Factories that make flexible circuits on carrier film must check the thickness of every circuit before parts are fitted, and must mark the bad ones. Most of the work comes on reels, some as loose sheets. By hand it is slow, and fingers crease the film.

Our buyer is an integrator who fits each station into one customer's line. It needs an automated pneumatic assembly workstation that feeds, handles, gauges and marks these circuits, and that also takes loose sheets from one stack and puts them on another. The measuring points differ with each customer's circuit. Machines stand close on both sides, so people reach the station only from the front and the rear.

The maker is a small builder of special machines. Its mill takes work up to 600 mm long, it cannot pay for moulds or casting patterns at this volume, and it makes no circuit boards.

| Need | Target or limit |
|---|---|
| Volume | 10 a year |
| Works cost | 35,000 US dollars at most |
| Bay, over everything | 1500 wide, 1000 deep, 1850 high (mm) |
| Mass, empty | 280 kg at most |
| Supply | 230 V single phase, 1 kW; air at 0.5 MPa |
| Web | 64 mm wide, one circuit every 170 mm |
| Rolls | 76 mm bore, up to 440 mm across and 10 kg |
| Pull on the web | 12 N at most |
| Loose sheets | 64 x 160 mm, up to 50 g |
| Thickness | seven points a circuit, repeating within 0.02 mm |
| Rate on reels | one circuit in 8 s, marking included |
| Change between reels and sheets | 30 minutes |
| Safety | IEC 60204-1; no hand reaches moving parts while it runs |

# The design

**What the work asks for**

The forces on the circuits are small: a 50 g sheet weighs 0.5 N. The hard parts are holding thin film flat under the probes, doing two kinds of work on one surface, and fitting two 440 mm rolls into a 1500 mm bay.

**Where the reels go**

Reels at the two ends of the table would be easy to thread. With flanges of 512 mm, though, they would make a 1340 mm table into a machine 2364 mm wide. I hang them side by side below the table, 660 mm apart. The web comes up through the table, crosses it and goes down again.

Two curved guides of 126 mm radius turn the web. Each is a polished 1 mm stainless skin on two milled cheeks, and four screws in all hold the pair to the table. For sheet work they come off, and trays stored on the roof go into nests at both ends.

**The deck travels, the heads stand still**

One travelling head could carry sheets from tray to tray. It would cover 972 mm each way, 3.9 s for the round trip at 500 mm/s. A travelling deck under fixed heads covers 822 mm, or 3.3 s, so time hardly decides it. What decides is that the gauge hangs from the same beam, which should not carry a head that travels along it, and that a moving deck can also slide under a marking pen.

Five heads share the sheet work: load, flatten and centre, lift for zeroing, pass on, stack. In reel work the third holds the web down.

The deck rides on a bought ball screw module. Its 1.27 N m servo and 20 mm lead give 2π x 1.27 / 0.020 x 0.9 = 360 N, far more than the few kilograms of deck need, but the module is made for that servo. With the guides fitted the deck may move only 60 mm each way, at 100 mm/s and 50 N, because its rounded end already lifts the web there. Two sensors in the table enforce this. They see a guide's skin at 128 mm, ignore the deck at 137 mm, and are set to 132 mm.

**Five lifts for the price of air**

Servo lifts would add five motors and drivers. Each lift needs only two positions, so a 16 mm cylinder does it, which serves the cost aim. Four heads share one head plate and one 150 mm cylinder. Bought spacers of 40 or 60 mm under the carriage set their strokes to 85 or 65 mm, and a shock absorber ends each downward stroke.

At 0.5 MPa the cylinder pushes 201 mm² x 0.5 = 100 N, which would crush a circuit. Each suction foot therefore hangs on two 8 mm rods in ball bushings, and only its own 2 to 4 N rests on the work. Two cups with a 13 mm lip hold 2 x 133 mm² x 0.02 MPa = 5.3 N at a poor vacuum of 20 kPa, ten times a sheet's weight.

**Keeping the gauge stiff**

Seven contact probes sit in a 10 mm aluminium bridge plate. Held only at the rear, the plate would overhang 181 mm to the farthest probe and give 0.004 mm per newton. Held at both ends over 311 mm, it gives 0.0014 mm at mid-span. The plate is routed, so a new pattern of points means one new plate, or two where sheets are gauged as well.

The deck is the soft side. Taken as a 302 mm cantilever of 70 x 15 mm aluminium, it gives about 0.007 mm per newton at the web. The probes must be zeroed under the same forces as they read.

Sixteen dimples with 0.5 mm holes hold the work. The holes are that fine because the web covers only nine of them and the rest leak.

**Pulling the web gently**

Weighted dancers set the tension, which I estimate at 2 to 3.5 N over the first 20 of their 30 degrees of swing. The web turns through 180 degrees in all over the guides and deck. At a friction of 0.3 that raises 3.5 N to 3.5 x e^(0.3π) = 9 N at the feed roller. That takes 9 N x 20 mm = 0.18 N m, against 1.2 N m from the stepper. The nip closes with about 20 N. At a friction of 0.5 it grips with 10 N, and the rewind side pulls with it.

A full roll needs 3.5 N x 0.22 m = 0.8 N m from a 4 N m gear motor. Roll and reel weigh about 130 N and hang 168 mm in front of the bearing. In the 25 mm shaft that is 14 MPa, where shaft steel bears over 100 MPa in rotating bending, so strength does not decide its size.

The pen stands at X 198, one 170 mm step beyond X 28, which lies inside the gauged field. A bad circuit is therefore marked one step after it is read.

**Made from plate, bar and profile**

Ten machines a year pay for no moulds, so the frame is slotted aluminium profile, sawn and drilled. Its slots also let the integrator fix his own equipment. Table and drive plate are 10 mm aluminium, cut by laser. In steel the two would add about 90 kg and break the mass limit. They are too long for the mill, so the table's fixing screws are countersunk with a drill instead of counterbored. The 1200 mm beam is too long as well; how its counterbores and dowel holes are made is still to be settled with the maker. Most head parts are milled from plate; shafts, housings and rollers are turned. Side, roof and upper rear panels are folded from 1.2 mm steel, and those above the table have 6 mm polycarbonate windows. All electronics are bought, and the cabinet's modules clip to rails.

**Air, cables and access**

Thirteen valves sit behind the beam. Six work double-acting cylinders. Seven feed one tube each, and their second ports are plugged. Tubes arch over the heads with slack for the stroke, and a drag chain serves the deck. Leads go through a sealed slot into the cabinet, whose front wall is the drive plate. A rear cover with four screws opens it.

The drive plate goes in before the upper side rails, which shut it in. Web drives, cabinet and table follow, then traverse, guides, reels, beam, heads and bridge. Panels come last.

**Check against the brief**

- **Volume:** met; no piece needs a mould or casting pattern.
- **Cost:** not costed. Air lifts, shared head parts and plate work serve it, but the parts list must be priced against the 35,000 dollars before release.
- **Bay:** met without the front guard, at about 1343 x 900 x 1652 mm over screw heads, stop button, air unit and signal tower.
- **Mass:** met by estimate, at about 215 kg before the guard is added.
- **Supply:** met. The servo's 400 W and 11.8 A at 24 V make 683 W before losses. Left free, the servo driver could draw 8.5 A for moments, nearly 2 kVA. Its torque limit therefore holds the servo to the rated 360 N in sheet work too, which at 0.5 m/s is 180 W and so stays inside that sum.
- **Web and rolls:** width, pitch, diameter and weight met. The reel's core is turned to 75.5 mm, because at 76 mm, the roll's own bore, there would be no play and the roll might not slide on. The fit is to be tested. Changing a roll means undoing four hub screws, and the reels have no brake.
- **Web pull:** 9 N calculated with the dancers in their first 20 degrees. With a nearly empty roll and the dancer at its far stop it would be about 13 N, over the limit, so the controller must be programmed to halt the feed when the unwind dancer reaches 20 degrees. That keeps the pull at 9 N if the friction is 0.3. At 0.4 it would be 12.3 N, so the pull is to be measured with the customer's film, and where it passes 12 N the unwind dancer needs a lighter weight; whether that much swing still evens out each step is to be tested too.
- **Sheets:** size and mass met. The deck's hold on a single sheet is weak, an estimated 12 kPa, and is to be tested.
- **Thickness:** seven points met on reels and on loose sheets; repeatability to be tested. On the reels' bridge plate the probes would reach only the front 64 mm of a sheet's 160 mm length, and no more than three would stand over its 64 mm width at once. Sheets therefore have a second bridge plate, stored on the roof behind the trays. It carries the reels' pattern, 135 x 48 mm, turned a quarter, so all seven probes stand over one sheet with 12 mm to spare at its ends and 8 mm at its sides.
- **Rate:** about 5.7 s at worst, from 1.4 s for the step (at 30 rpm a nearly empty reel passes only 119 mm/s), 0.7 s for the lift, 1 s to read, 2.4 s for deck moves and 0.2 s for the pen; to be tested.
- **Changeover:** four screws, rethreading and moving the probes to the other bridge plate; to be tested.
- **Safety:** earthing and stop circuit to be tested to IEC 60204-1. Keeping hands out is missed. I left the front open for loading and threading, and the area sensor's five beams watch only the foot of the opening, less than 1000 mm above the floor. The station must have its own full front guard, reels included, with interlocked doors wired to the safety relay before it runs; 100 mm of depth and 65 kg are free for it. Still to be worked out are how the doors open past the operator's box, how the gap under the reels is closed, and where the interlocks sit.

The model that follows does not have the front guard yet, and that holds up its release.

design.py (build123d, millimetres) builds the pieces and their assembly, and ends with product, the parts list, where each made piece names the folder of its shop programs. Its other words: bodies: what moves as one, the first standing still; joins: how the copies of a body hold; joints: a tree, each at 0 in the pose drawn; stops: copies that meet at the end of a range; couples: gears, screws, belts and cables; followers: pushed along until they touch; springs: their two ends; cables: drawn only; order: each copy with the way it comes from, and how far; show: about six seconds of the product at work; bends: pressed aside as the other moves; carries: the load of its use; yearly: how many are made in a year; spec: the ratings, loads, sizes and flows of such a product; drives: what moves each axis; tools: tool points with their payload. Part 1 of 5:

FILE: design.py
"""Reel-fed pneumatic gauging and handling station: five lift heads, a vacuum shuttle, a probe bridge and two reels."""

import functools
from collections import defaultdict
from contextlib import contextmanager
from math import asin, atan2, cos, degrees, hypot, radians, sin, tan

from build123d import *


UP, DOWN, LEFT, RIGHT, FRONT, BACK = (0, 0, 1), (0, 0, -1), (-1, 0, 0), (1, 0, 0), (0, -1, 0), (0, 1, 0)
BOTH = (-1, 1)


def grid(us, vs):
    return [(u, v) for u in us for v in vs]


def shifted(points, du, dv):
    return [(u + du, v + dv) for u, v in points]


def polar(radius, angle, centre=(0, 0)):
    return (centre[0] + radius * cos(radians(angle)), centre[1] + radius * sin(radians(angle)))


def bolt_circle(d, count=4, start=45, centre=(0, 0)):
    return [polar(d / 2, start + 360 * k / count, centre) for k in range(count)]


# ---------------------------------------------------------------- sizes
# Reel work, as drawn: the web is indexed over the shuttle's deck, sucked flat, held down by head 3 and gauged. To mark a bad circuit the deck
# slides under the pen. While a sensor in the table sees a curved guide, the traverse is held to REEL_TRAVEL, 100 mm/s and 50 N.
# Sheet work, with the web and both guides off and a tray in each nest: head 1 lays a sheet on the deck's left place, head 2 flattens it and sets it
# in the middle, head 3 lifts it while the probes are zeroed, and after gauging head 4 moves it to the right place, from which head 5 stacks it.
# Deck and stops are the same for both, and the bridge changes only its plate. Every lift ends on its absorber with float to spare, so only a foot's weight bears on the work.

# ISO metric screws. Those in metal on moving links, motors and couplings are set with medium thread lock.
PITCH = {3: 0.5, 4: 0.7, 5: 0.8, 6: 1, 8: 1.25, 12: 1.75}
CLEARANCE = {3: 3.4, 4: 4.5, 5: 5.5, 6: 6.6, 8: 9}
COUNTERBORE = {3: 6, 4: 8, 5: 10, 6: 11, 8: 15}
CAP_HEAD = {3: (5.5, 2.5), 4: (7, 3), 5: (8.5, 4), 6: (10, 5), 8: (13, 6)}  # across, key
BUTTON_HEAD = {3: (5.7, 1.65, 2), 4: (7.6, 2.2, 2.5), 5: (9.5, 2.75, 3), 6: (10.5, 3.3, 4), 8: (14, 4.4, 5)}  # across, high, key
FLAT_HEAD = 2.24  # across, over the thread's diameter
DRILL_POINT, LEAD_IN = 140, 0.4
DOWEL_D, DOWEL_L, DOWEL_SEAT = 6, 16, 5.98  # dowels
SEAL_SEAT = (9.2, 1.2)  # across, deep: squeezes a 6 x 1.5 O-ring by a fifth
CENTRE = [(0, 0)]

# Frame
WIDTH, DEPTH = 1340, 780
TABLE_Z, TABLE_T = 800, 10  # height above the floor
POST, POST_H, POST_CAP_T = 30, 750, 2
POST_FOOT_T, POST_FOOT_SCREWS = 12, grid((21,), (-8, 8))
RAIL, LEG_W = 40, 80
SLOT_W = 8.2
LIP = {POST: 2.2, RAIL: 4}
CASTOR_H, CASTOR_PLATE_T = 85, 15
LEG_Z = CASTOR_H + CASTOR_PLATE_T
FRAME_Z = TABLE_Z - TABLE_T
RAIL_ZS = (225, FRAME_Z - RAIL / 2)
RAIL_X, LEG_X, POST_X = (WIDTH - RAIL) / 2, (WIDTH - LEG_W) / 2, (WIDTH - POST) / 2
RAIL_YS, POST_YS = (RAIL / 2, DEPTH - RAIL / 2), (POST / 2, DEPTH - POST / 2)
CROSS_Y = 413
ROOF_Z = TABLE_Z + POST_H
ROOF_RAIL_Z = ROOF_Z - POST / 2

# Panels and windows
SHEET_T, PANEL_GAP = 1.2, 1
FLANGE_GAP, PACKER_T = 1.6, 2  # a folded panel is this much smaller than its opening across the screwed flanges; rubber washers fill the gap
UPPER_H, UPPER_FLANGE = POST_H - POST, 25
LOWER_H, LOWER_FLANGE = RAIL_ZS[1] - RAIL_ZS[0] - RAIL, 30
REAR_W, ROOF_W = (WIDTH - 2 * POST) / 2, (WIDTH - 3 * POST) / 2
SIDE_SCREWS, REAR_SCREWS = (-230, 230), (-200, 200)
MAINS_PANEL, HATCH, AIR_PANEL = (-600, -301), (-300, 300), (301, 600)  # the cabinet's rear covers, from x to x
WINDOW_H, SIDE_WINDOW_W, REAR_WINDOW_W, WINDOW_R, WINDOW_T, WINDOW_LAP, WINDOW_EDGE = 570, 450, 380, 100, 6, 28, 12
ROOF_WINDOW, ROOF_WINDOW_SCREWS, ROOF_REAR_SCREWS = 450, (55, 130), (-220, 0, 220)
BOX_W, BOX_H, BOX_D, BOX_T, LID_PLAY = 250, 242, 70, 2, 0.6  # depth and thickness
BOX_X = WIDTH / 2 - POST - BOX_W / 2
BOX_SCREWS, LID_SCREWS, LID_FLANGE = (-80, 80), (-100, 100), 18
SCREEN_W, SCREEN_H, SCREEN_D, SCREEN_UP, CLIP_SCREWS = 200, 146, 28, 28, grid((-50, 50), (-60, 60))
SCREEN_CUTOUT = (192, 138)  # the standard cut-out of 7 inch panels
BUTTONS = [(-92 + 44 * k, -85) for k in range(5)]
BUTTON_HOLE = 22.3  # IEC 60947-5-1
LID_HOLE, ROOF_GLAND = (90, -90), (-290, -335)
MAINS_GLAND, MAIN_SWITCH, FAN = (-480, -180), (-480, 150), (440, 140)
AIR_UNIT, AIR_UNIT_SCREWS, AIR_GLAND, DUMP_GLAND = (490, -90), grid((-65, 65), (0,)), (345, -90), (345, 10)  # outside the cabinet
ROOF_TIES, TIE_Z = grid((272,), (150, -50)), 9
FLOOR_SCREWS = grid((-450, 450), (CROSS_Y, RAIL_YS[1]))
FAN_SCREWS = grid((-52.5, 52.5), (-52.5, 52.5))
AREA_Z, AREA_SCREWS, AREA_FIXINGS = 932, grid((0,), (-60, 60)), grid((0,), (-77, 77))
AREA_LENSES = grid((10.5,), (-20, -10, 0, 10, 20, 52, 60))

# Table
TABLE_SCREWS = grid((-208, 208), RAIL_YS) + grid((-RAIL_X, RAIL_X), (250, 680)) + grid((-311, 311), (CROSS_Y,))
WEB_OPENING = (355, 424, 78, 348)
CABLE_SLOT, CABLE_ENTRY_SCREWS = (442, 530, 468, 504), grid((462, 518), (456,))
SLOT_LANES, SLOT_LEADS = grid(range(472, 509, 12), (479, 492)), (8, 5, 5, 5, 8, 5, 5, 5)  # where each lead passes, and its diameter
GUIDE_SENSORS, TRAY_SENSORS, TABLE_SENSOR_SCREWS = grid((-265, 265), (277,)), grid((-455, 517), (277,)), grid((-14,), (-16, 16))  # one of each
SENSOR_SLOTS = GUIDE_SENSORS + TRAY_SENSORS
GUIDE_CUT_OFF = 132  # a guide sensor sees the guide's skin, and not the deck that passes just above it
LEAD_HOLES, LEAD_HOLE_D = [(-612, 58), (612, 58), (-612, 720)], 26
TRAY_HOLES = grid((-535, -455, 455, 535), range(43, 116, 18)) + grid((-327, 327), (43, 61)) + grid((452, 532), (169,)) + grid((356, 374, 392), (376,))
STOP_BAR, STOP_BAR_SCREWS = (493, 140), grid((-40, 40), (0,))
CORNER_STOPS, CORNER_STOP_SCREWS = grid((414, -558), (369,)), grid((11, 22), (6,))
TRAY_POST, STOP_POST_D, STOP_POST_H = (-545, 147), 10, 55

# Trays, stored on the roof. In a nest one stands on the pins of an empty one, with its floor 70 above the table.
WORK_W, WORK_L, WORK_Y = 64, 160, 112  # a single sheet, and its middle from the tray's front edge
TRAY_W, TRAY_L, TRAY_T, TRAY_PIN_D, TRAY_PIN_H, TRAY_PIN_SEAT, TRAY_SOCKET = 100, 216, 10, 10, 50, 6, (8, 3.5)
SIDE_PIN_YS = (-65, 45)  # from the sheet's middle, clear of the elbows on the feet
TRAY_PINS = shifted(grid([s * (WORK_W + TRAY_PIN_D + 1) / 2 for s in BOTH], SIDE_PIN_YS) + grid((0,), [s * (WORK_L + TRAY_PIN_D + 1) / 2 for s in BOTH]), 0, WORK_Y)
HANDLE_SCREWS, HANDLE_H, HANDLE_SUNK = grid((-42, 42), (10,)), 35, 6.5
STORED_TRAYS = grid((-545, -386, -282, -168, -66, 69, 173, 277), (5,))

# Web, guides and entry guide
WEB_Y, WEB_W, WEB_T, WEB_STEP = 225, 64, 0.3, 170
GUIDE_X, GUIDE_Y, GUIDE_R, GUIDE_FLAT, GUIDE_W = 229, 216, 126, 64, 268
CHEEK_T, SKIN_T, SKIN_ANGLE = 10, 1, 88
CHEEK_Y = (GUIDE_W - CHEEK_T) / 2
SKIN_SCREWS = [(-54, 0), (-20, 0), (0, 15), (0, 45), (0, 75)]  # along the flat, degrees round the curve
FOOT_BAR_X, FOOT_BAR_SCREWS, FOOT_BAR_TAB = 9, grid((-45, 45), (5,)), 24
ENTRY_ANGLE, ENTRY_R, ENTRY_T, ENTRY_ROD_D, ENTRY_ROD_Y = 24, 160, 12, 10, (28, 372)
ENTRY_SCREWS = grid((-50,), (-14, 14))
EDGE_GUIDE_T, STUD_L = 14, 16

# Reels and web drives
REEL_X, REEL_Z, REEL_D, REEL_T, REEL_GAP, REEL_TURN = 330, 420, 512, 4, 82, 13
REEL_SLOTS, REEL_SLOT_R, REEL_SLOT_L, REEL_SLOT_W = 5, 155, 120, 46
CORE_D, ROLL_BORE, FULL_ROLL_D, NEW_ROLL_D = 75.5, 76, 440, 240  # the core's play lets a roll slide on
PAD_D, PAD_T = 130, 12  # foam pads, squeezed by a quarter, centre the roll between the flanges and drive it
SPINDLE_D, HUB_D, HUB_T, HUB_BOSS, HUB_L, HUB_SCREW_Z = 25, 90, 6, 45, 28, 18
HUB_BORE, HUB_SCREWS, SPINDLE_NOSE = 25.5, bolt_circle(62), (21, 10)  # the nose tapers: diameter at its end, length
PLATE_W, PLATE_T = WIDTH - 8, 10  # the drive plate and all that it carries behind the reels
PLATE_Y = CROSS_Y - RAIL / 2 - PLATE_T
PLATE_SCREWS = grid((-580, -220, 220, 580), RAIL_ZS)
SPINDLE_HOUSING, SPINDLE_SEAT, SPINDLE_SCREWS, GEARHEAD_SCREWS = 130, 70, bolt_circle(76), bolt_circle(90)
INDEX_D, NIP_L, NIP_Z, NIP_SQUEEZE, PINCH_CORE_D = 40, 80, 720, 0.2, 24
INDEX_HUB_D, INDEX_HUB_SCREW_Z, ROLLER_D, ROLLER_L = 26, NIP_L + 10, 60, 74
WEB_X = GUIDE_X + GUIDE_R + SKIN_T
INDEX = (WEB_X - INDEX_D / 2, NIP_Z)
PINCH = (WEB_X + INDEX_D / 2 - NIP_SQUEEZE, NIP_Z)
PINCH_ARM_L, PINCH_LEVER_L, PINCH_SWING, PINCH_STOP_R = 60, 110, 12, 85
PINCH_PIVOT = (PINCH[0], NIP_Z - PINCH_ARM_L)
SPRING_R, SPRING_D, SPRING_WIRE, SPRING_COILS, SPRING_FREE, SPRING_FITTED = 50, 14, 1.4, 12, 52, 35  # 27 N, which is 20 N in the nip
SEAT_H, SEAT_SCREWS = 18, grid((-9, 9), (-9,))
NIP_GUARD_L, NIP_GUARD_W, NIP_GUARD_H, NIP_GUARD_T, NIP_GUARD_X, NIP_GUARD_DROP = 62, 88, 10.5, 1, 9, 45  # its middle from the web, its top below the table
NIP_GUARD_SCREWS, WEB_SLOT_W = grid((-20,), (-30, 30)), 5
REEL_COUPLING, INDEX_COUPLING = (55, 44, 5), (30, 30, 3)  # diameter, length, clamp screw
REEL_COUPLING_Z, INDEX_COUPLING_Z, CLAMP_AT, CLAMP_SEAT = 100, 66, 0.35, 4  # a clamp screw stands CLAMP_AT diameters off the axis
IDLER = (-WEB_X + ROLLER_D / 2, NIP_Z)
INDEX_HOUSING, INDEX_SEAT, INDEX_SCREWS = 85, 46, bolt_circle(40)
STEPPER_SCREWS = grid((-23.57, 23.57), (-23.57, 23.57))  # NEMA 23
DANCER_X, DANCER_L, DANCER_ANGLE, DANCER_SWING, DANCER_W, DANCER_T, DANCER_Y, DANCER_STOP_R = 30, 150, 78, 30, 20, 10, 340, 70
WEIGHT_R, WEIGHT_ANGLE, WEIGHT_D, WEIGHT_L = 90, 63, 40, 50  # 2 to 3.5 N of web tension
SPRING_SEAT = (PINCH_PIVOT[0] + SPRING_R, PINCH_PIVOT[1] - DANCER_W / 2 - SPRING_FITTED)
PIVOT_L, PIVOT_SEAT, PIVOT_SCREWS, ANGLE_SENSOR_SCREWS = 30, 26, grid((0,), (-19.5, 19.5)), grid((-17, 17), (0,))
AXLE_Y, AXLE_L, AXLE_SEAT = 270, 110, 20
GUARD, GUARD_SCREWS, GUARD_T, GUARD_ROD_D, GUARD_ROD_L = (402, 776), grid((-80, -50), (0,)), 25, 12, 315
IONISER, IONISER_SCREWS = (-405, 718), grid((0,), (-22, 22))
PLATE_LEAD_HOLES = grid((-560, 560), (720,))

# Controls
PANEL_W, PANEL_T = 540, 2
PANEL_Y = CROSS_Y + RAIL / 2
PANEL_SCREWS = grid((-240, 240), RAIL_ZS)
DIN_ZS, DUCT_ZS, DIN_SCREWS = (680, 480, 300), (585, 365), grid((-200, 200), (0,))
CLINCH_NUTS = [(x, z) for x, _ in DIN_SCREWS for z in DIN_ZS + DUCT_ZS]
EARTH_STUDS, PLATE_EARTH, TABLE_EARTH, FLOOR_EARTH, LUG_T, LUG_L = grid((-255,), (262, 420)), (-460, 330), (-400, 600), (-400, 620), 1.5, 15
FRAME_EARTH, SIDE_EARTH, EARTH_WAYS, TERMINAL_W = (-350, RAIL_YS[1]), (200, 0), 14, 6

# Traverse
MODULE_Y, MODULE_X0, MODULE_X1, MODULE_W, MODULE_H, MODULE_FLOOR = 572, -600, 470, 120, 85, 10
MODULE_SCREWS, MODULE_RAIL_Y = grid(range(-440, 311, 250), (-41.5, 41.5)), 28
MODULE_SIDE_SCREWS, MODULE_PLUG = grid(range(-541, 336, 146), (46,)), (312, 32)
SADDLE_X, SADDLE_L, SADDLE_W, SADDLE_Z, SADDLE_TOP = -50, 150, 90, 26, 36
BUFFER_L, BRAKING, REEL_TRAVEL = 8, 30, 60  # from 500 mm/s the shuttle stops in 23
TRAVEL = (MODULE_X0 + BUFFER_L + SADDLE_L / 2 - SADDLE_X, MODULE_X1 - BUFFER_L - SADDLE_L / 2 - SADDLE_X)  # from buffer to buffer; sheet work takes -426 to 396
SWITCH_XS = (SADDLE_X + TRAVEL[0] + BRAKING, SADDLE_X, SADDLE_X + TRAVEL[1] - BRAKING)  # limit, home, limit
SWITCH_Z, SWITCH_SCREWS = 44, grid((-10, 10), (0,))
SCREW_Z, SCREW_LEAD, SERVO_SCREWS = 56, 20, bolt_circle(70)
WING_Y, WING_H, WING_SCREWS = 40, 54, (-20, 20)
END_T, SERVO_MOUNT_L, COVER_T = 20, 55, 3
SERVO_X, SERVO_COUPLING, SERVO_COUPLING_X = MODULE_X1 + END_T + SERVO_MOUNT_L, (32, 30, 3), MODULE_X1 + END_T + 25
ARM_Z, ARM_T, SPACER_Y, SPACER_H = TABLE_Z + SADDLE_TOP + WING_H, 15, 380, 25
SHUTTLE_L, SHUTTLE_Y0, SHUTTLE_Y1, SHUTTLE_T, SHUTTLE_COVER_T, DECK_EDGE_R = 300, 139, 295, 6, 2, 4
SPACER_W, TONGUE_W, TONGUE_Y = 120, 220, 350  # the tongue bears three sheet places 75 apart
SHUTTLE_Z = ARM_Z + ARM_T + SPACER_H + SHUTTLE_COVER_T
SHUTTLE_SCREWS = grid((-45, 45), (-10, 10))
SUCTION_PITCH, SUCTION_ROWS = 30, (120, 90)  # half the length of the rows under the front and the rear cups
SUCTION_HOLE_D, DIMPLE_D = 0.5, 5  # the holes in the dimples
SHUTTLE_EJECTOR = (SADDLE_X + 25, 112)
CHAIN_Y, CHAIN_D, CHAIN_SCREWS = 665, 24, grid((-12, 12), (0,))

# Beam and columns
BEAM_Y, BEAM_Z, BEAM_L, BEAM_H, BEAM_T = 426, 1081, 1200, 76, 20
COLUMN_X, COLUMN_W, COLUMN_T, COLUMN_FOOT_T = 576, 70, 45, 15
COLUMN_SCREWS, COLUMN_BASE_SCREWS, COLUMN_FOOT_SCREWS = grid((-10, 10), (-20, 20)), grid((-20, 20), (22,)), grid((-28, 28), (-28, 54))

# Lift heads: x from the rail, y from the head plate's face, z from the top of the raised arm
HEAD_Y, HEAD_Z, HEAD_T, HEAD_EDGE, ADAPTER_T = 376, 1090, 10, 62, 15
HEAD_XS = (-486, -281, -82, 281, 486)
HANDS = (1, 1, -1, 1, 1)
STROKES = (85, 65, 97, 65, 85)  # the cups meet the deck after 8, 58, 93, 58 and 8; heads 1 and 5 meet a tray's floor after 76
STRIKERS = (40, 60, 0, 60, 40)  # spacers under the carriages' ears set the strokes for the deck's height
LONG_BARREL, SHORT_BARREL, THIRD_RISE = 150, 100, 14
ADAPTER_SCREWS, ADAPTER_DOWEL = grid((-41, 61), (-20, 20)), (-41, 0)  # a head is swung square to the deck about its one dowel
HEAD_SCREWS = grid((30,), (-2, 13)) + grid((-13,), (-36, 18))
LIFT_RAILS, RAIL_PITCH = {1: (250, 5), -1: (200, 24)}, 25  # MGN12: length and middle, for each hand
BLOCK_ZS, BLOCK12_SCREWS = (40, 76), grid((-7.5, 7.5), (-10, 10))  # MGN12C
CARRIAGE_SCREWS = [(v, z + u) for z in BLOCK_ZS for u, v in BLOCK12_SCREWS]
CARRIAGE_Y, CARRIAGE_T, CARRIAGE_TOP, EAR_Z0, EAR_Z1, T_SLOT_Z = -21, 8, 94, 46, 68, 59
JOINT_NECK, JOINT_KEY_H, JOINT_PLAY = 9, 4, 0.3  # the collar's key is locked on the joint's neck, so the rod floats in the T-slot
COLLAR_Z = EAR_Z1 + JOINT_PLAY
CYLINDER_X, CYLINDER_Y, CYLINDER_Z, BRACKET_T, CYLINDER_DEAD = 42, -17, 97, 8, 54
BRACKET_SCREWS = grid((-13, 13), (-BRACKET_T / 2,))
STRAP_T, STRAP_SCREWS = 3, grid((-10, 10), (HEAD_T / 2,))
BAND_LUG, BAND_SCREW, REED_T = 2.5, [(13, 0)], 6
STOP_ZS, STOP_SCREWS, STOP_T = {1: -111, -1: -80}, grid((-12, 12), (0,)), 12
ANGLE_SCREWS, ANGLE_FOOT_SCREWS = grid((-12, 12), (14,)), grid((-12, 12), (-34,))
THIRD_CRANK, TOOL_ARM_T, TOOL_ARM_Y, ROD_YS, ROD_L, ROD_WASHER_T = -22, 10, -168, (-137, -78), 127, 1
BUSHING_SCREWS, BUSHING_FLANGE, BUSHING_L = grid((-12, 12), ROD_YS), 5, 45
FLOAT_SLEEVES, SLEEVE_D, SLEEVE_WALL = (0, 68, 60, 68, 0), 10, 0.8  # on the rods, between washer and bushing: they carry the short-hung feet
BRANCHES = [  # each head's branch fitting: its place, the way that its inlet points, and the line of its two outlets
    ((-30, -64, 59), BACK, DOWN), ((60, -104, -6), UP, BACK), ((19, -98, 54), UP, BACK), ((0, -107, 26), (1, 0, 1), BACK), ((88, -80, -44), RIGHT, BACK)]
VACUUM_ARCH = {1: 40, -1: 75}  # the white tube's arch over the cylinder, for each hand: the slack for the stroke
INLET_LOOPS = [[(16, -34, 84)], [], [], [], [(125, -70, 30)]]
OUTLET_LOOPS = [
    ([(-30, -140, 36), (-30, -168, -20)], [(-32, -128, 12), (-28, -104, -48)]), ([], []), ([], []),
    ([(-36, -112, -10), (0, -113, -28), (58, -134, -38)], [(-36, -102, -10), (0, -102, -28), (58, -81, -38)]), ([], [])]
FOOT_T, FOOT_PORT_Z, CUP_YS = 12, -4.5, (-151, -48)
FOOT_BLOCK_H, CUP_PLATE_T, BLOCK_CUP_YS, STEMS = 14, 8, (-147, -68), grid((-31, 31), (-166, -49))
CUP_H, LONG_CUP_H, STEM_TOP, ELBOW_Z, ELBOW_REACH, FITTING_L = 10, 18, 18, 9.5, 18, 16
STEM_REACH = CUP_PLATE_T + LONG_CUP_H
SOCKET = {4: 8.6, 6: 10.4}  # across a push-in socket, for each size of tube
EJECTOR_AT, EJECTOR_SCREWS, EJECTOR_T = {1: (56, 135), -1: (-40, 98)}, grid((0,), (-20, 20)), 16
RISER_AT, FILTER_SCREW = {1: (78, 235), -1: (-23, 218)}, [(-13, 0)]  # over the ejector: the branch to the vacuum switch, or head 3's filter

# Bridge and marker
BRIDGE_Z, BRIDGE_T, BRIDGE_X, BRIDGE_W, BRIDGE_Y, BRIDGE_SET = 948, 10, 60, 80, 62, 20
PILLAR_T, PILLAR_FOOT_T, PILLAR_SCREWS = 16, 14, grid((-27, 0, 27), (-9,))
FRONT_KNOBS, REAR_KNOBS = grid((-27, 27), (8,)), grid((-27, 27), (319,))
PROBES = [(-45, 138), (-80, 153), (-63, 186), (-110, 176), (10, 141), (25, 178), (-8, 181)]
SHEET_PROBES, STORED_PLATE = [(162 - y, 245.5 + x) for x, y in PROBES], (500, 675)  # turned a quarter, about the middle of a sheet
HOLDER_SCREWS, HOLDER_H, SENSOR_X = grid((-9, 9), (0,)), 10, -60
SENSOR_BRACKET_SCREWS, SENSOR_ARM_SCREWS, EYE_SCREWS = grid((37, 55), (5,)), grid((37, 55), (27,)), grid((SENSOR_X - 13,), (88, 102))
HANGER_X, HANGER_W, HANGER_T, HANGER_TOP = 47, 80, 15, 45
HANGER_SCREWS, LEDGE_SCREWS, LEDGE_T = grid((-25, 25), (-26, 26)), grid((-25, 25), (-HANGER_T / 2,)), 8
AIR_BAR_Y, AIR_BAR_H = -21, 14
AIR_BAR_SCREWS, AIR_BAR_PORTS = grid((-30, 30), (-HANGER_T / 2,)), grid(range(-48, 43, 15), (AIR_BAR_Y,))
SHELF_SCREWS, SHELF_T, AMP_RAIL, AMP_RAIL_SCREWS, AMP_PITCH = grid((4, 154), (10,)), 5, (82, 48), grid((-70, 70), (0,)), 23
MARKER_X, MARKER_SCREWS, GUSSET_SCREWS, MARKER_PLATE_SCREWS = 198, grid((-75,), (-20, 20)), grid((23,), (-25, 25)), grid((-126,), (-46, -30))
MARKER_NOSE = (-38, 15)  # y and z of the cylinder's frame on the gusset
MARKER_CYLINDER_SCREWS, MARKER_ROD_Y, MARKER_STROKE = grid((-150,), (-14, 16)), -135, 10
MARKER_PORTS = [(0, -124, -12), (0, -124, 12)]
MARKER_THREAD, PEN_BAR_Z = (-25, -35), -28  # the rod's thread from its shoulder to its tip, and the top of the pen bar
PEN_BLOCK_ZS, PEN_SCREWS, PEN_Y = (-49, -93), grid((-7.5, 7.5), (0,)), -13
PEN_D, PEN_TIP, PEN_L, NIB_TRAVEL = 6, -150, 115, 4
VALVES_X, VALVE_SCREWS, VALVE_PITCH, VALVE_COUNT, VALVE_PORT_Y, VALVE_PORT_Z = 58, grid((-84, 84), (0,)), 11, 13, 54, 10
ONE_PORT_VALVES, PLUG_D, PLUG_SEAT = (5, 6, 7, 8, 9, 10, 12), 6, 17  # the stations of the ejectors and the probes, whose second ports are plugged
JUNCTION_X, JUNCTION_SCREWS = -215, grid((-84, 84), (0,))
JUNCTION_SOCKETS = grid(range(-64, 65, 16), (-7, 7))
BEAM_TIE_X = -42
SPARE_BEAM_HOLES = grid((422,), (-20, 20))


# ---------------------------------------------------------------- parts list and features
ALU = ("aluminium 6061-T6", "anodised aluminium")
PROFILE = ("aluminium 6063-T6", "anodised aluminium")
PAINTED = ("steel DC01", "#f1f1ee paint")
SHAFTING = ("hardened shaft steel", "steel")  # bought ground to h6: bearings slide on, and sleeves or clips locate them
BLACK = "black plastic"

PIECES = {}  # the parts list
HOLES = defaultdict(list)  # each piece's hole table
BLANKS = {}  # each piece before its holes
PANS = {}  # each folded panel's sizes
_building = []


def listed(name, entry):
    """Enters a piece in the parts list, and builds it once."""

    def wrap(build):
        title = name or build.__name__[5:].replace("_", " ").capitalize()

        @functools.cache
        def make():
            _building.append(title)
            part = build()
            _building.pop()
            BLANKS.setdefault(title, part)
            return part

        make.title = title
        PIECES[title] = entry if "bought" in entry else {"folder": build.__name__[5:], **entry}
        return make

    return wrap


def made(material, finish, **words):
    return listed(None, {"material": material, "finish": finish, **words})


def bought(what, finish=None, grams=None, **words):
    return listed(None, {k: v for k, v in dict(bought=what, finish=finish, grams=grams, **words).items() if v})


def on(axis, level, points):
    """Points of a face square to an axis, in space."""
    return [{"x": (level, u, v), "y": (u, level, v), "z": (u, v, level)}[axis] for u, v in points]


def at(x=0, y=0, z=0, turn=0):
    return Location((x, y, z), (0, 0, turn))


def aim(point, z_dir, x_dir=None):
    """A place whose z points along z_dir."""
    x_dir = x_dir or (BACK if abs(Vector(z_dir).X) > 1e-6 else RIGHT)
    return Plane(origin=point, x_dir=x_dir, z_dir=z_dir).location


def outline(*corners):
    """A polygon; a corner's third number is its radius."""
    with BuildSketch(mode=Mode.PRIVATE) as s:
        Polygon(*[c[:2] for c in corners], align=None)
        for c in corners:
            if len(c) > 2:
                fillet(s.vertices().sort_by_distance((c[0], c[1], 0))[0], c[2])
    return s.sketch


def oblong(u0, u1, v0, v1, r=0):
    with BuildSketch(mode=Mode.PRIVATE) as s:
        with Locations(((u0 + u1) / 2, (v0 + v1) / 2)):
            RectangleRounded(abs(u1 - u0), abs(v1 - v0), r) if r else Rectangle(abs(u1 - u0), abs(v1 - v0))
    return s.sketch


def discs(d, points=CENTRE):
    with BuildSketch(mode=Mode.PRIVATE) as s:
        with Locations(*points):
            Circle(d / 2)
    return s.sketch


def slots(length, width, points, turn=0):
    with BuildSketch(mode=Mode.PRIVATE) as s:
        with Locations(*points):
            SlotOverall(length, width, rotation=turn)
    return s.sketch


def hexagon(across_flats):
    with BuildSketch(mode=Mode.PRIVATE) as s:
        RegularPolygon(across_flats / 2, 6, major_radius=False)
    return s.sketch


def prism(axis, start, end, sketch, mode=Mode.ADD):
    """Extrudes a sketch, drawn in the other two axes, from start to end."""
    low = min(start, end)
    plane, way = {"x": (Plane.YZ.offset(low), RIGHT), "y": (Plane.XZ.offset(-low), BACK), "z": (Plane.XY.offset(low), UP)}[axis]
    extrude(plane * sketch, amount=abs(end - start), dir=way, mode=mode)


def cut(axis, start, end, sketch):
    prism(axis, start, end, sketch, Mode.SUBTRACT)


def block(x0, x1, y0, y1, z0, z1, r=0, mode=Mode.ADD):
    prism("z", z0, z1, oblong(x0, x1, y0, y1, r), mode)


def notch(x0, x1, y0, y1, z0, z1, r=0):
    block(x0, x1, y0, y1, z0, z1, r, Mode.SUBTRACT)


def spun(*corners, mode=Mode.ADD):
    """Revolves (radius, z) corners about z."""
    revolve(Plane.XZ * outline(*corners), Axis.Z, mode=mode)


def stepped(z, *steps, edge=0.5):
    """A turned body from z upward; steps are (diameter, end). Its ends are chamfered."""
    corners = [(0, z), (steps[0][0] / 2 - edge, z)]
    z += edge
    for d, end in steps:
        corners += [(d / 2, z), (d / 2, end)]
        z = end
    spun(*corners[:-1], (d / 2, z - edge), (d / 2 - edge, z), (0, z))


def bored(d, mouth, floor, edge=0.5):
    """A bore on the z axis, with a lead-in at its mouth."""
    inward = edge if floor > mouth else -edge
    spun((0, mouth), (d / 2 + edge, mouth), (d / 2, mouth + inward), (d / 2, floor), (0, floor), mode=Mode.SUBTRACT)


def thread(d, start, end, male=True, pitch=None):
    """Lists a thread of the piece in hand."""
    PIECES[_building[-1]].setdefault("threads", []).append({"male": male, "d": d, "pitch": pitch or PITCH[d], "from": list(start), "to": list(end)})


def drilled(p, d, points, along, depth, blind=False, wider=None, cone=None, **words):
    """Holes from points; a blind one ends in the drill's point. wider: (diameter, depth) at the mouth; cone: a countersink's diameter."""
    BLANKS.setdefault(_building[-1], p.part)
    mouth = [(d / 2, 0)]
    if wider:
        mouth = [(wider[0] / 2, 0), (wider[0] / 2, wider[1]), (d / 2, wider[1])]
    elif cone:
        mouth = [(cone / 2, 0), (d / 2, (cone - d) / 2)]
    point = d / 2 / tan(radians(DRILL_POINT / 2)) if blind else 0
    rim = [(0, 0), *mouth, (d / 2, depth), (0, depth + point)]
    tool = Solid.revolve(Face(Wire.make_polygon([(r, 0, z) for r, z in rim])), 360, Axis.Z)
    add([aim(spot, along) * tool for spot in points], mode=Mode.SUBTRACT)
    HOLES[_building[-1]] += [dict(at=spot, along=along, d=d, depth=depth, blind=blind, wider=wider, cone=cone, **words) for spot in points]


def clear(p, size, points, along, depth, sunk=0):
    """Clearance holes, counterbored if sunk."""
    drilled(p, CLEARANCE[size], points, along, depth, wider=(COUNTERBORE[size], sunk) if sunk else None)


def countersunk(p, size, points, along, depth):
    """Clearance holes for ISO 10642 heads."""
    drilled(p, CLEARANCE[size], points, along, depth, cone=round(FLAT_HEAD * size, 2))


def reamed(p, d, points, along, depth):
    drilled(p, d, points, along, depth, cone=round(d + 2 * LEAD_IN, 1), ream=True)


def tapped(p, size, points, along, depth, blind=False, pilot=None, pitch=None):
    """Tapped holes; a blind one is drilled three pitches deeper, or to pilot."""
    pitch = pitch or PITCH[size]
    if blind or pilot:
        drilled(p, round(size - pitch + 0.01, 1), points, along, pilot or depth + 3 * pitch, True, (size, depth), tap=size, pitch=pitch)
    else:
        drilled(p, size, points, along, depth, tap=size, pitch=pitch)
    if "bought" in PIECES[_building[-1]] or pitch != PITCH.get(size):
        for spot in points:
            thread(size, spot, Vector(spot) + Vector(along) * depth, False, pitch)


# ---------------------------------------------------------------- standard parts
def shank(d, length):
    tip = min(0.12 * d, 0.6)
    return [(0, -length), (d / 2 - tip, -length), (d / 2, tip - length), (d / 2, 0)]


@functools.cache
def cap(d, length):
    @listed(f"Cap screw M{d}x{length}", {"bought": f"ISO4762 M{d}x{length}", "finish": "stainless steel"})
    def make_cap_screw():
        across, key = CAP_HEAD[d]
        with BuildPart() as p:
            spun(*shank(d, length), (across / 2, 0), (across / 2, 0.9 * d), (0.45 * across, d), (0, d))
            cut("z", 0.45 * d, d, hexagon(key))
        return p.part

    return make_cap_screw


@functools.cache
def button(d, length):
    @listed(f"Button screw M{d}x{length}", {"bought": f"ISO7380 M{d}x{length}", "finish": "stainless steel"})
    def make_button_screw():
        across, high, key = BUTTON_HEAD[d]
        with BuildPart() as p:
            spun(*shank(d, length), (across / 2, 0), (across / 2, 0.15 * high), (0.45 * across, 0.4 * high), (0.22 * across, high), (0, high))
            cut("z", 0.4 * high, high, hexagon(key))
        return p.part

    return make_button_screw


@functools.cache
def flat_head(d, length):
    @listed(f"Countersunk screw M{d}x{length}", {"bought": f"ISO10642 M{d}x{length}", "finish": "stainless steel"})
    def make_countersunk_screw():
        rim = FLAT_HEAD * d / 2
        with BuildPart() as p:
            spun(*shank(d, length)[:-1], (d / 2, d / 2 - rim), (rim, 0), (0, 0))
            cut("z", -0.4 * d, 0, hexagon(BUTTON_HEAD[d][2]))
        return p.part

    return make_countersunk_screw


@functools.cache
def grub(d, length):
    @listed(f"Set screw M{d}x{length}", {"bought": f"ISO4026 M{d}x{length}"})
    def make_set_screw():
        with BuildPart() as p:
            spun(*shank(d, length), (0, 0))
            cut("z", -0.4 * d, 0, hexagon(d / 2))
        return p.part

    return make_set_screw


@functools.cache
def slot_nut(d):
    @listed(f"Hammer nut M{d}", {"bought": f"hammer nut M{d} for slot 8", "finish": "zinc steel", "grams": 4})
    def make_hammer_nut():
        with BuildPart() as p:
            spun((0, -4.5), (5.8, -4.5), (7.8, -2.5), (7.8, 0), (3.9, 0), (3.9, 1.5), (0, 1.5))
            block(-9, 9, -3.95, 3.95, -5, 2, mode=Mode.INTERSECT)
            tapped(p, d, [(0, 0, 1.5)], DOWN, 6)
        return p.part

    return make_hammer_nut


def ring(bore, outside, width):
    with BuildPart() as p:
        spun((bore / 2, 0), (outside / 2, 0), (outside / 2, width), (bore / 2, width))
    return p.part


BEARINGS = {688: (8, 10.6, 16, 5), 6001: (12, 17.1, 28, 8), 6205: (25, 33.6, 52, 15)}  # bore, inner ring, outside, width


@functools.cache
def inner_ring(size):
    bore, middle, _, width = BEARINGS[size]
    return listed(f"Bearing {size} inner ring", {"bought": f"BEARING {size}"})(lambda: ring(bore, middle, width))


@functools.cache
def outer_ring(size):
    _, middle, outside, width = BEARINGS[size]
    return listed(f"Bearing {size} outer ring", {"bought": f"BEARING {size}"})(lambda: ring(middle + 0.6, outside, width))


def nut(d, across_flats, high):
    with BuildPart() as p:
        prism("z", 0, high, hexagon(across_flats))
        cut("z", 0, high, discs(d))
    return p.part


@bought("ISO4035 M12x1")
def make_cylinder_nut():
    return nut(12, 18, 6)


@bought("ISO4035 M8x1")
def make_absorber_nut():
    return nut(8, 13, 4)


@bought("ISO4035 M6")
def make_rod_nut():
    return nut(6, 10, 3)


@bought("ISO4035 M4")
def make_marker_nut():  # locks the pen bar square to the web
    return nut(4, 7, 2)


@bought("large washer M4, ISO 7093", "stainless steel", 0.8)
def make_rod_washer():
    return ring(4.3, 12, ROD_WASHER_T)


@bought("rubber washer 5 x 16 x 2, EPDM", "black rubber", 0.5, material="rubber EPDM")
def make_panel_washer():
    return ring(5.3, 16, PACKER_T)


@functools.cache
def hex_spacer(length):
    @listed(f"Hexagon spacer M4x{length}", {"bought": f"steel hexagon spacer M4, male and female, {length} long", "finish": "nickel", "grams": 0.3 * length})
    def make_hexagon_spacer():
        with BuildPart() as p:
            prism("z", 0, length, hexagon(7))
            spun(*shank(4, 6), (0, 0))
            thread(4, (0, 0, 0), (0, 0, -6))
            tapped(p, 4, on("z", length, CENTRE), DOWN, 10, blind=True)
        return p.part

    return make_hexagon_spacer


@bought("grip ring clip for a plain 8 mm shaft", "blackened steel", 0.2)
def make_grip_ring():
    return ring(8, 10.4, 0.8)


@bought("ORING 6x1.5")
def make_vacuum_seal():
    with BuildPart() as p:
        Torus(3.75, 0.75)
    return p.part


@bought("ISO2338 6x16")
def make_dowel():
    with BuildPart() as p:
        stepped(0, (DOWEL_D, DOWEL_L), edge=0.6)
    return p.part


@bought("MAGNET 6x3")
def make_sensor_magnet():  # magnetised across its diameter
    with BuildPart() as p:
        stepped(0, (6, 3), edge=0.2)
    return p.part


@bought("TAPPING 2.9x6.5")
def make_lid_screw():
    with BuildPart() as p:
        spun((0, -6.5), (0.3, -6.5), (1.45, -4.2), (1.45, 0), (2.75, 0), (2.75, 1.4), (1.8, 2.4), (0, 2.4))
        notch(-1.4, 1.4, -0.3, 0.3, 1.1, 3)
        notch(-0.3, 0.3, -1.4, 1.4, 1.1, 3)
    return p.part


@bought("self-adhesive cable tie mount 19 x 19 with its tie", "#ecebe0 plastic", 1)
def make_tie_mount():
    with BuildPart() as p:
        block(-9.5, 9.5, -9.5, 9.5, 0, 4, 2)
        prism("y", -1.8, 1.8, discs(11, [(0, TIE_Z)]))
        cut("y", -2, 2, discs(8.4, [(0, TIE_Z)]))
    return p.part


@bought("rubber grommet for a 26 hole in 10 plate", "black rubber", 4, material="rubber")
def make_grommet():
    with BuildPart() as p:
        stepped(-2, (29, 0), (LEAD_HOLE_D, 10), (29, 12))
        cut("z", -2, 12, discs(12))
    return p.part


@bought("CLINCH M4")
def make_clinch_nut():
    with BuildPart() as p:
        spun((2, -0.9), (2.7, -0.9), (2.7, 0), (3.95, 0), (3.95, 2), (2, 2))
    return p.part


@bought("STUD M4x8")
def make_earth_stud():
    with BuildPart() as p:
        spun((0, 0), (2, 0), (2, 7.5), (1.55, 8), (0, 8))
    return p.part


@bought("ISO4032 M4")
def make_earth_nut():
    return nut(4, 7, 3.2)


@bought("earth ring terminal M4 with toothed washer", "tin", 1.5, material="copper")
def make_earth_lug():
    with BuildPart() as p:
        prism("z", 0, LUG_T, discs(9))
        block(0, 8, -2.5, 2.5, 0, LUG_T)
        block(8, LUG_L, -2.5, 2.5, 0, 5)
        cut("z", 0, LUG_T, discs(4.3))
    return p.part


@bought("GLAND M16", "grey plastic")
def make_gland():
    with BuildPart() as p:
        stepped(-8, (16, 0), (15.2, 5.5), (21.2, 20), (18, 25))
        prism("z", 0, 3.5, hexagon(19))
        cut("z", -8, 25, discs(8.2))
    return p.part


@bought("gland lock nut M16x1.5", "grey plastic", 2)
def make_gland_nut():
    thread(16, (0, 0, 0), (0, 0, 5), False, 1.5)
    return nut(16, 22, 5)


# ---------------------------------------------------------------- frame
def t_slot_section(size, cells=1):
    """Slot 8 profile of one or two square cells."""
    half, lip = size / 2, LIP[size]
    side = {POST: [(8.2, lip), (8.2, 5), (4.2, 9)], RAIL: [(10, lip), (10, 8), (5, 13)]}[size]
    side = [(SLOT_W / 2, -1), (SLOT_W / 2, lip), *side]
    groove = outline(*[(-u, half - v) for u, v in side], *[(u, half - v) for u, v in reversed(side)])
    centres = [(k - (cells - 1) / 2) * size for k in range(cells)]
    void, inset = {POST: (3.4, 3.5), RAIL: (5.4, 5)}[size]
    with BuildSketch(mode=Mode.PRIVATE) as s:
        RectangleRounded(size * cells, size, 2)
        for x, turn in [*grid(centres, (0, 180)), (centres[0], 90), (centres[-1], -90)]:
            add(at(x, turn=turn) * groove, mode=Mode.SUBTRACT)
        with Locations(*grid(centres, (0,))):
            Circle(3.4, mode=Mode.SUBTRACT)
        with GridLocations(size * cells - 2 * inset, size - 2 * inset, 2, 2):
            Circle(void / 2, mode=Mode.SUBTRACT)
        if cells == 2:
            Polygon((7, -17), (7, -11), (12, -5), (12, 5), (7, 11), (7, 17), (-7, 17), (-7, 11), (-12, 5), (-12, -5), (-7, -11), (-7, -17), align=None, mode=Mode.SUBTRACT)
    return s.sketch


def frame_rail(size, length, key_holes=()):
    """A profile along z, tapped M8 at both ends; key holes reach the end screws of the rails that meet it."""
    with BuildPart() as p:
        prism("z", -length / 2, length / 2, t_slot_section(size))
        for s in BOTH:
            tapped(p, 8, [(0, 0, s * length / 2)], (0, 0, -s), 20, blind=True)
        for z in key_holes:
            drilled(p, 7, [(0, -size / 2, z)], BACK, size)
    return p.part


@made(*PROFILE)
def make_leg():
    with BuildPart() as p:
        prism("z", 0, FRAME_Z - LEG_Z, t_slot_section(RAIL, 2))
        tapped(p, 8, on("z", 0, grid((-RAIL / 2, RAIL / 2), (0,))), UP, 20, blind=True)
        heights = [z - LEG_Z for z in RAIL_ZS]
        drilled(p, 7, on("y", -RAIL / 2, grid((-RAIL / 2, RAIL / 2), heights)), BACK, RAIL)
        drilled(p, 8, on("x", -LEG_W / 2, grid((0,), heights)), RIGHT, LEG_W - 10)
    return p.part


@made(*PROFILE)
def make_long_rail():
    return frame_rail(RAIL, WIDTH - 2 * LEG_W)


@made(*PROFILE)
def make_side_rail():
    return frame_rail(RAIL, DEPTH - 2 * RAIL, [CROSS_Y - DEPTH / 2])


@made(*PROFILE)
def make_cross_rail():
    return frame_rail(RAIL, WIDTH - 2 * RAIL)


def post(foot):
    with BuildPart() as p:
        prism("z", foot, POST_H, t_slot_section(POST))
        tapped(p, 8, on("z", foot, CENTRE), UP, 20, blind=True)
        tapped(p, 8, on("z", POST_H, CENTRE), DOWN, 10, blind=True)
        drilled(p, 7, [(0, -POST / 2, POST_H - POST / 2)], BACK, POST)
        drilled(p, 6.5, [(-POST / 2, 0, POST_H - POST / 2)], RIGHT, POST)
    return p.part


@made(*PROFILE)
def make_post():
    return post(0)


@made(*PROFILE)
def make_front_post():
    return post(POST_FOOT_T)


@made(*ALU)
def make_post_foot():
    with BuildPart() as p:
        block(-POST / 2, POST / 2 + 13, -POST / 2, POST / 2, 0, POST_FOOT_T, 1)
        clear(p, 8, on("z", POST_FOOT_T, CENTRE), DOWN, POST_FOOT_T)
        clear(p, 4, on("z", POST_FOOT_T, POST_FOOT_SCREWS), DOWN, POST_FOOT_T, 4.5)
    return p.part


@bought("push-in end cap for profile 30 x 30", BLACK, 2)
def make_post_cap():
    with BuildPart() as p:
        block(-POST / 2, POST / 2, -POST / 2, POST / 2, 0, POST_CAP_T, 2)
        prism("z", -5, 0, discs(3.44, grid((-11.5, 11.5), (-11.5, 11.5))))
        cut("z", 0, POST_CAP_T, discs(8.4))
    return p.part


@made(*PROFILE)
def make_roof_long_rail():
    return frame_rail(POST, WIDTH - 2 * POST, [0])


@made(*PROFILE)
def make_roof_cross_rail():
    return frame_rail(POST, DEPTH - 2 * POST)


@made(*ALU)
def make_castor_plate():
    with BuildPart() as p:
        block(-LEG_W / 2, LEG_W / 2, -RAIL / 2, RAIL / 2, 0, CASTOR_PLATE_T, 2)
        clear(p, 8, on("z", 0, grid((-RAIL / 2, RAIL / 2), (0,))), UP, CASTOR_PLATE_T, 9)
        tapped(p, 12, on("z", 0, CENTRE), UP, CASTOR_PLATE_T)
    return p.part


@bought("levelling castor with rubber foot, M12 stud, 250 kg", "#e6e2d4 paint", 750)
def make_levelling_castor():
    with BuildPart() as p:
        stepped(0, (48, 14), (16, 34), (44, 42), (30, 58), (72, CASTOR_H), (12, CASTOR_H + 14))
        prism("x", -19, 19, outline((26, 16), (62, 16, 8), (62, 50), (30, 76), (26, 76)))
        prism("x", -13, 13, discs(46, [(49, 27)]))
        thread(12, (0, 0, CASTOR_H), (0, 0, CASTOR_H + 14))
    return p.part

@made(*ALU)
def make_table():
    x0, x1, y0, y1 = WEB_OPENING
    with BuildPart() as p:
        block(-WIDTH / 2, WIDTH / 2, 0, DEPTH, -TABLE_T, 0, 2)
        for s in BOTH:
            notch(s * x0, s * x1, y0, y1, -TABLE_T, 0, 6)
        notch(*CABLE_SLOT, -TABLE_T, 0, 6)
        for x, y in SENSOR_SLOTS:
            notch(x - 8, x + 8, y - 20, y + 20, -TABLE_T, 0, 5)
        cut("z", -TABLE_T, 0, discs(LEAD_HOLE_D, LEAD_HOLES))
        countersunk(p, 6, on("z", 0, TABLE_SCREWS + CABLE_ENTRY_SCREWS), DOWN, TABLE_T)  # too large to be counterbored on the mill
        countersunk(p, 8, on("z", -TABLE_T, grid((-POST_X, POST_X), POST_YS)), UP, TABLE_T)
        clear(p, 5, on("z", 0, [TRAY_POST]), DOWN, TABLE_T)
        countersunk(p, 3, on("z", 0, [h for c in SENSOR_SLOTS for h in shifted(TABLE_SENSOR_SCREWS, *c)]), DOWN, TABLE_T)
        stops = shifted(STOP_BAR_SCREWS, *STOP_BAR) + [h for spot in CORNER_STOPS for h in shifted(CORNER_STOP_SCREWS, *spot)]
        feet = [(s * (POST_X - u), POST_YS[0] + v) for s in BOTH for u, v in POST_FOOT_SCREWS]
        fittings = [TABLE_EARTH] + shifted(CHAIN_SCREWS, SADDLE_X, CHAIN_Y + 40) + shifted(NIP_GUARD_SCREWS, WEB_X + NIP_GUARD_X, WEB_Y)
        tapped(p, 4, on("z", 0, TRAY_HOLES + stops + feet + fittings), DOWN, TABLE_T)
        guides = [(s * (GUIDE_X + FOOT_BAR_X), GUIDE_Y + t * (GUIDE_W / 2 + FOOT_BAR_TAB)) for s, t in grid(BOTH, BOTH)]
        panels = shifted(grid((-POST_X, POST_X), SIDE_SCREWS), 0, DEPTH / 2) + [(s * REAR_W / 2 + u, POST_YS[1]) for s, u in grid(BOTH, REAR_SCREWS)]
        tapped(p, 5, on("z", 0, guides + panels + shifted(PILLAR_SCREWS, BRIDGE_X, BRIDGE_Y) + shifted(MODULE_SCREWS, 0, MODULE_Y)), DOWN, TABLE_T)
        tapped(p, 6, on("z", 0, [h for s in BOTH for h in shifted(COLUMN_FOOT_SCREWS, s * COLUMN_X, BEAM_Y)]), DOWN, TABLE_T)
    return p.part


@made(*ALU)
def make_stop_bar():
    with BuildPart() as p:
        block(-52, 52, -12, 12, 0, 10)
        cut("z", 5, 10, slots(16, 9, STOP_BAR_SCREWS, 90))
        clear(p, 4, on("z", 5, STOP_BAR_SCREWS), DOWN, 5)
    return p.part


@made(*ALU)
def make_corner_stop():
    with BuildPart() as p:
        prism("z", 0, 10, outline((0, -18), (7, -18), (7, 0, 3), (29, 0), (29, 12), (0, 12)))
        clear(p, 4, on("z", 10, CORNER_STOP_SCREWS), DOWN, 10, 5)
    return p.part


@made("stainless steel 303", "stainless steel")
def make_stop_post():
    with BuildPart() as p:
        stepped(0, (STOP_POST_D, STOP_POST_H))
        tapped(p, 5, on("z", 0, CENTRE), UP, 12, blind=True)
    return p.part


@bought("split cable entry frame with rubber inserts, IP54", BLACK, 70)
def make_cable_entry():  # shuts the table's slot from below
    x0, x1, y0, y1 = CABLE_SLOT
    with BuildPart() as p:
        block(x0 - 6, x1 + 6, y0 - 21, y1 + 6, -14, 0, 4)
        for lane, d in zip(SLOT_LANES, SLOT_LEADS):
            cut("z", -14, 0, discs(d + 0.2, [lane]))
        tapped(p, 6, on("z", 0, CABLE_ENTRY_SCREWS), DOWN, 14)
    return p.part


def sensor_case():
    with BuildPart() as p:
        block(-19, 7, -21, 21, -14, 0, 2)
        block(-5, 5, -11, 11, 0, 3, 2)
        tapped(p, 3, on("z", 0, TABLE_SENSOR_SCREWS), DOWN, 14)
    return p.part


@bought("photoelectric presence sensor 24 V, 150 mm range", "dark grey plastic", 25)
def make_table_sensor():
    return sensor_case()


@bought(f"photoelectric sensor 24 V with background suppression, class 1 laser, 35 to 150 mm range, detects a 4 mm step, set to {GUIDE_CUT_OFF} mm", "dark grey plastic", 25)
def make_guide_sensor():
    return sensor_case()


# ---------------------------------------------------------------- trays
@made(*ALU)
def make_tray_plate():
    """The counterbores under its pins take the tips of another tray's pins."""
    with BuildPart() as p:
        block(-TRAY_W / 2, TRAY_W / 2, 0, TRAY_L, 0, TRAY_T, 4)
        notch(-29, 29, WORK_Y - 76, WORK_Y + 76, 0, 6, 9)
        drilled(p, TRAY_PIN_SEAT, on("z", 0, TRAY_PINS), UP, TRAY_T, wider=TRAY_SOCKET, ream=True)
        clear(p, 4, on("z", 0, HANDLE_SCREWS), UP, TRAY_T, HANDLE_SUNK)
    return p.part


@made(*ALU)
def make_tray_pin():
    with BuildPart() as p:
        stepped(-6, (TRAY_PIN_SEAT + 0.03, 0), (TRAY_PIN_D, TRAY_PIN_H), (7.2, TRAY_PIN_H + 3))
    return p.part


@bought("bow handle of 10 mm aluminium bar, 84 centres, tapped M4", "polished aluminium", 30)
def make_tray_handle():
    u = HANDLE_SCREWS[1][0]
    with BuildPart() as p:
        with BuildLine(Plane.XZ) as bow:
            FilletPolyline((-u, 0), (-u, HANDLE_H), (u, HANDLE_H), (u, 0), radius=9)
        sweep(discs(10, [(-u, 0)]), bow.line)
        tapped(p, 4, on("z", 0, grid((-u, u), (0,))), UP, 10, blind=True)
    return p.part


# ---------------------------------------------------------------- panels
def pan(w, h, flange, t=SHEET_T, ends=True):
    """A folded panel, bent at a radius of its thickness: its outer face on z = 0, its flanges toward +z, its corners open. Without ends it is a channel along x."""
    bend = 2 * t
    PANS[_building[-1]] = (w, h, flange, t, ends)
    for axis, half, run in (("y", w / 2, h / 2 - bend), ("x", h / 2, w / 2 - bend)) if ends else (("x", h / 2, w / 2),):
        inner = half - t
        prism(axis, -run, run, outline((-half, flange), (-half, 0, bend), (half, 0, bend), (half, flange), (inner, flange), (inner, t, t), (-inner, t, t), (-inner, flange)))


def flange_holes(p, axis, half, spots, inset, d=6, signs=BOTH):
    for s in signs:
        drilled(p, d, on(axis, s * half, grid(spots, (inset,))), (-s, 0, 0) if axis == "x" else (0, -s, 0), PANS[_building[-1]][3])


def window_screws(w, h=WINDOW_H):
    u, v = w / 2 - WINDOW_EDGE, h / 2 - WINDOW_EDGE
    across, along = (w / 6, 190) if h == WINDOW_H else ROOF_WINDOW_SCREWS
    return grid((-u, u), (-along, 0, along)) + grid((-across, across), (-v, v))


def window_opening(w, h=WINDOW_H):
    u, v = w / 2 - WINDOW_LAP, h / 2 - WINDOW_LAP
    notch(-u, u, -v, v, 0, SHEET_T, WINDOW_R - WINDOW_LAP)
    cut("z", 0, SHEET_T, discs(4.2, window_screws(w, h)))


def window_panel(w, window_w, spots):
    with BuildPart() as p:
        pan(w - PANEL_GAP, UPPER_H - FLANGE_GAP, UPPER_FLANGE)
        window_opening(window_w)
        flange_holes(p, "y", (UPPER_H - FLANGE_GAP) / 2, spots, POST / 2)
    return p.part


def window(w, h=WINDOW_H):
    with BuildPart() as p:
        block(-w / 2, w / 2, -h / 2, h / 2, 0, WINDOW_T, WINDOW_R)
        tapped(p, 3, on("z", WINDOW_T, window_screws(w, h)), DOWN, WINDOW_T)
    return p.part


@made(*PAINTED)
def make_side_panel():
    return window_panel(DEPTH - 2 * POST, SIDE_WINDOW_W, SIDE_SCREWS)


@made(*PAINTED)
def make_rear_panel():
    return window_panel(REAR_W, REAR_WINDOW_W, REAR_SCREWS)


@made("PC", "clear")
def make_side_window():
    return window(SIDE_WINDOW_W)


@made("PC", "clear")
def make_rear_window():
    return window(REAR_WINDOW_W)


@made("PC", "clear")
def make_roof_window():
    return window(ROOF_WINDOW, ROOF_WINDOW)


def roof_panel(glands):
    w, h = ROOF_W - FLANGE_GAP, DEPTH - 2 * POST - PANEL_GAP
    with BuildPart() as p:
        pan(w, h, UPPER_FLANGE)
        window_opening(ROOF_WINDOW, ROOF_WINDOW)
        if glands:
            cut("z", 0, SHEET_T, discs(16.3, glands))
        flange_holes(p, "x", w / 2, SIDE_SCREWS, POST / 2)
        flange_holes(p, "y", h / 2, ROOF_REAR_SCREWS, POST / 2, signs=(-1,))
    return p.part


@made(*PAINTED)
def make_left_roof_panel():
    return roof_panel([ROOF_GLAND])


@made(*PAINTED)
def make_right_roof_panel():
    return roof_panel([])


@made(*PAINTED)
def make_lower_side_panel():
    with BuildPart() as p:
        pan(DEPTH - 2 * RAIL - PANEL_GAP, LOWER_H - FLANGE_GAP, LOWER_FLANGE)
        flange_holes(p, "y", (LOWER_H - FLANGE_GAP) / 2, SIDE_SCREWS, RAIL / 2)
        drilled(p, 4, on("z", 0, [SIDE_EARTH]), UP, SHEET_T, fine=True)
    return p.part


def cover_screws(span):
    return grid((span[0] + 40, span[1] - 40), (-(LOWER_H + RAIL) / 2, (LOWER_H + RAIL) / 2))


def cover_earth(span):
    return (span[0] + 50, -225)


def rear_cover(span, holes=(), vents=(), nuts=()):
    """holes: (diameter, centres); vents: the middle of each field of slots; nuts: where clinch nuts go."""
    v = LOWER_H / 2 + RAIL - 5
    with BuildPart() as p:
        block(*span, -v, v, 0, PANEL_T, 5)
        for d, centres in [(6, cover_screws(span)), *holes]:
            cut("z", 0, PANEL_T, discs(d, centres))
        for centre in vents:
            cut("z", 0, PANEL_T, slots(90, 5, shifted(grid((0,), range(-40, 41, 10)), *centre)))
        drilled(p, 4, on("z", PANEL_T, [cover_earth(span)]), DOWN, PANEL_T, fine=True)
        if nuts:
            drilled(p, 5.4, on("z", PANEL_T, nuts), DOWN, PANEL_T, fine=True)
    return p.part


@made("aluminium 5052-H32", PAINTED[1])
def make_mains_panel():
    return rear_cover(MAINS_PANEL, [(16.3, [MAINS_GLAND]), (BUTTON_HOLE, [MAIN_SWITCH])])


@made("aluminium 5052-H32", PAINTED[1])
def make_service_panel():
    return rear_cover(HATCH, vents=grid((-150, 150), (-150,)))


@made("aluminium 5052-H32", PAINTED[1])
def make_air_panel():
    return rear_cover(AIR_PANEL, [(16.3, [AIR_GLAND, DUMP_GLAND]), (4.5, shifted(FAN_SCREWS, *FAN))], [FAN], shifted(AIR_UNIT_SCREWS, *AIR_UNIT))


@made("aluminium 5052-H32", PAINTED[1])
def make_cabinet_floor():
    u, leg = WIDTH / 2 - LEG_W - PANEL_GAP, DEPTH - RAIL - PANEL_GAP
    side = [(RAIL_X, CROSS_Y - 15), (RAIL_X, leg), (u, leg), (u, DEPTH - 5)]
    with BuildPart() as p:
        prism("z", -PANEL_T, 0, outline(*side, *[(-x, y) for x, y in reversed(side)]))
        cut("z", -PANEL_T, 0, discs(6, FLOOR_SCREWS))
        drilled(p, 4, on("z", 0, [FLOOR_EARTH]), DOWN, PANEL_T, fine=True)
    return p.part


@made(*PAINTED)
def make_operator_box():
    u, v = SCREEN_CUTOUT[0] / 2, SCREEN_CUTOUT[1] / 2
    with BuildPart() as p:
        pan(BOX_W, BOX_H, BOX_D, BOX_T)
        notch(-u, u, SCREEN_UP - v, SCREEN_UP + v, 0, BOX_T, 1)
        cut("z", 0, BOX_T, discs(BUTTON_HOLE, [(-x, z) for x, z in BUTTONS]))
        for axis, half, to_frame in (("y", BOX_H / 2, 1), ("x", BOX_W / 2, -1)):
            flange_holes(p, axis, half, BOX_SCREWS, POST / 2, signs=(to_frame,))
            flange_holes(p, axis, half, LID_SCREWS, BOX_D - 10, 3.6, (-to_frame,))
    return p.part


@made(*PAINTED)
def make_operator_box_lid():
    w, h = (size - 2 * BOX_T - LID_PLAY for size in (BOX_W, BOX_H))
    with BuildPart() as p:
        pan(w, h, LID_FLANGE)
        cut("z", 0, SHEET_T, discs(16.3, [LID_HOLE]))
        for axis, half in (("y", h / 2), ("x", w / 2)):
            flange_holes(p, axis, half, [u + LID_PLAY / 2 for u in LID_SCREWS], 10, 2.3, (-1,))
    return p.part


# ---------------------------------------------------------------- operator's controls
SCREEN = "7 inch touch panel 24 V 10 W with four panel clamps"


@bought(SCREEN, "#37383d plastic", 520)
def make_touch_panel():
    with BuildPart() as p:
        block(-SCREEN_W / 2, SCREEN_W / 2, -SCREEN_H / 2, SCREEN_H / 2, 0, 6, 5)
        chamfer(p.edges().group_by(Axis.Z)[-1], 1.2)
        notch(-78, 78, -44, 44, 4, 6)
        block(-95.5, 95.5, -68.5, 68.5, -SCREEN_D, 0, 2)
        tapped(p, 4, on("z", -SCREEN_D, CLIP_SCREWS), UP, 8, blind=True)
    return p.part


@bought(SCREEN, "#8796a3 plastic", 80)
def make_touch_glass():
    with BuildPart() as p:
        block(-78, 78, -44, 44, 4, 5.2)
    return p.part
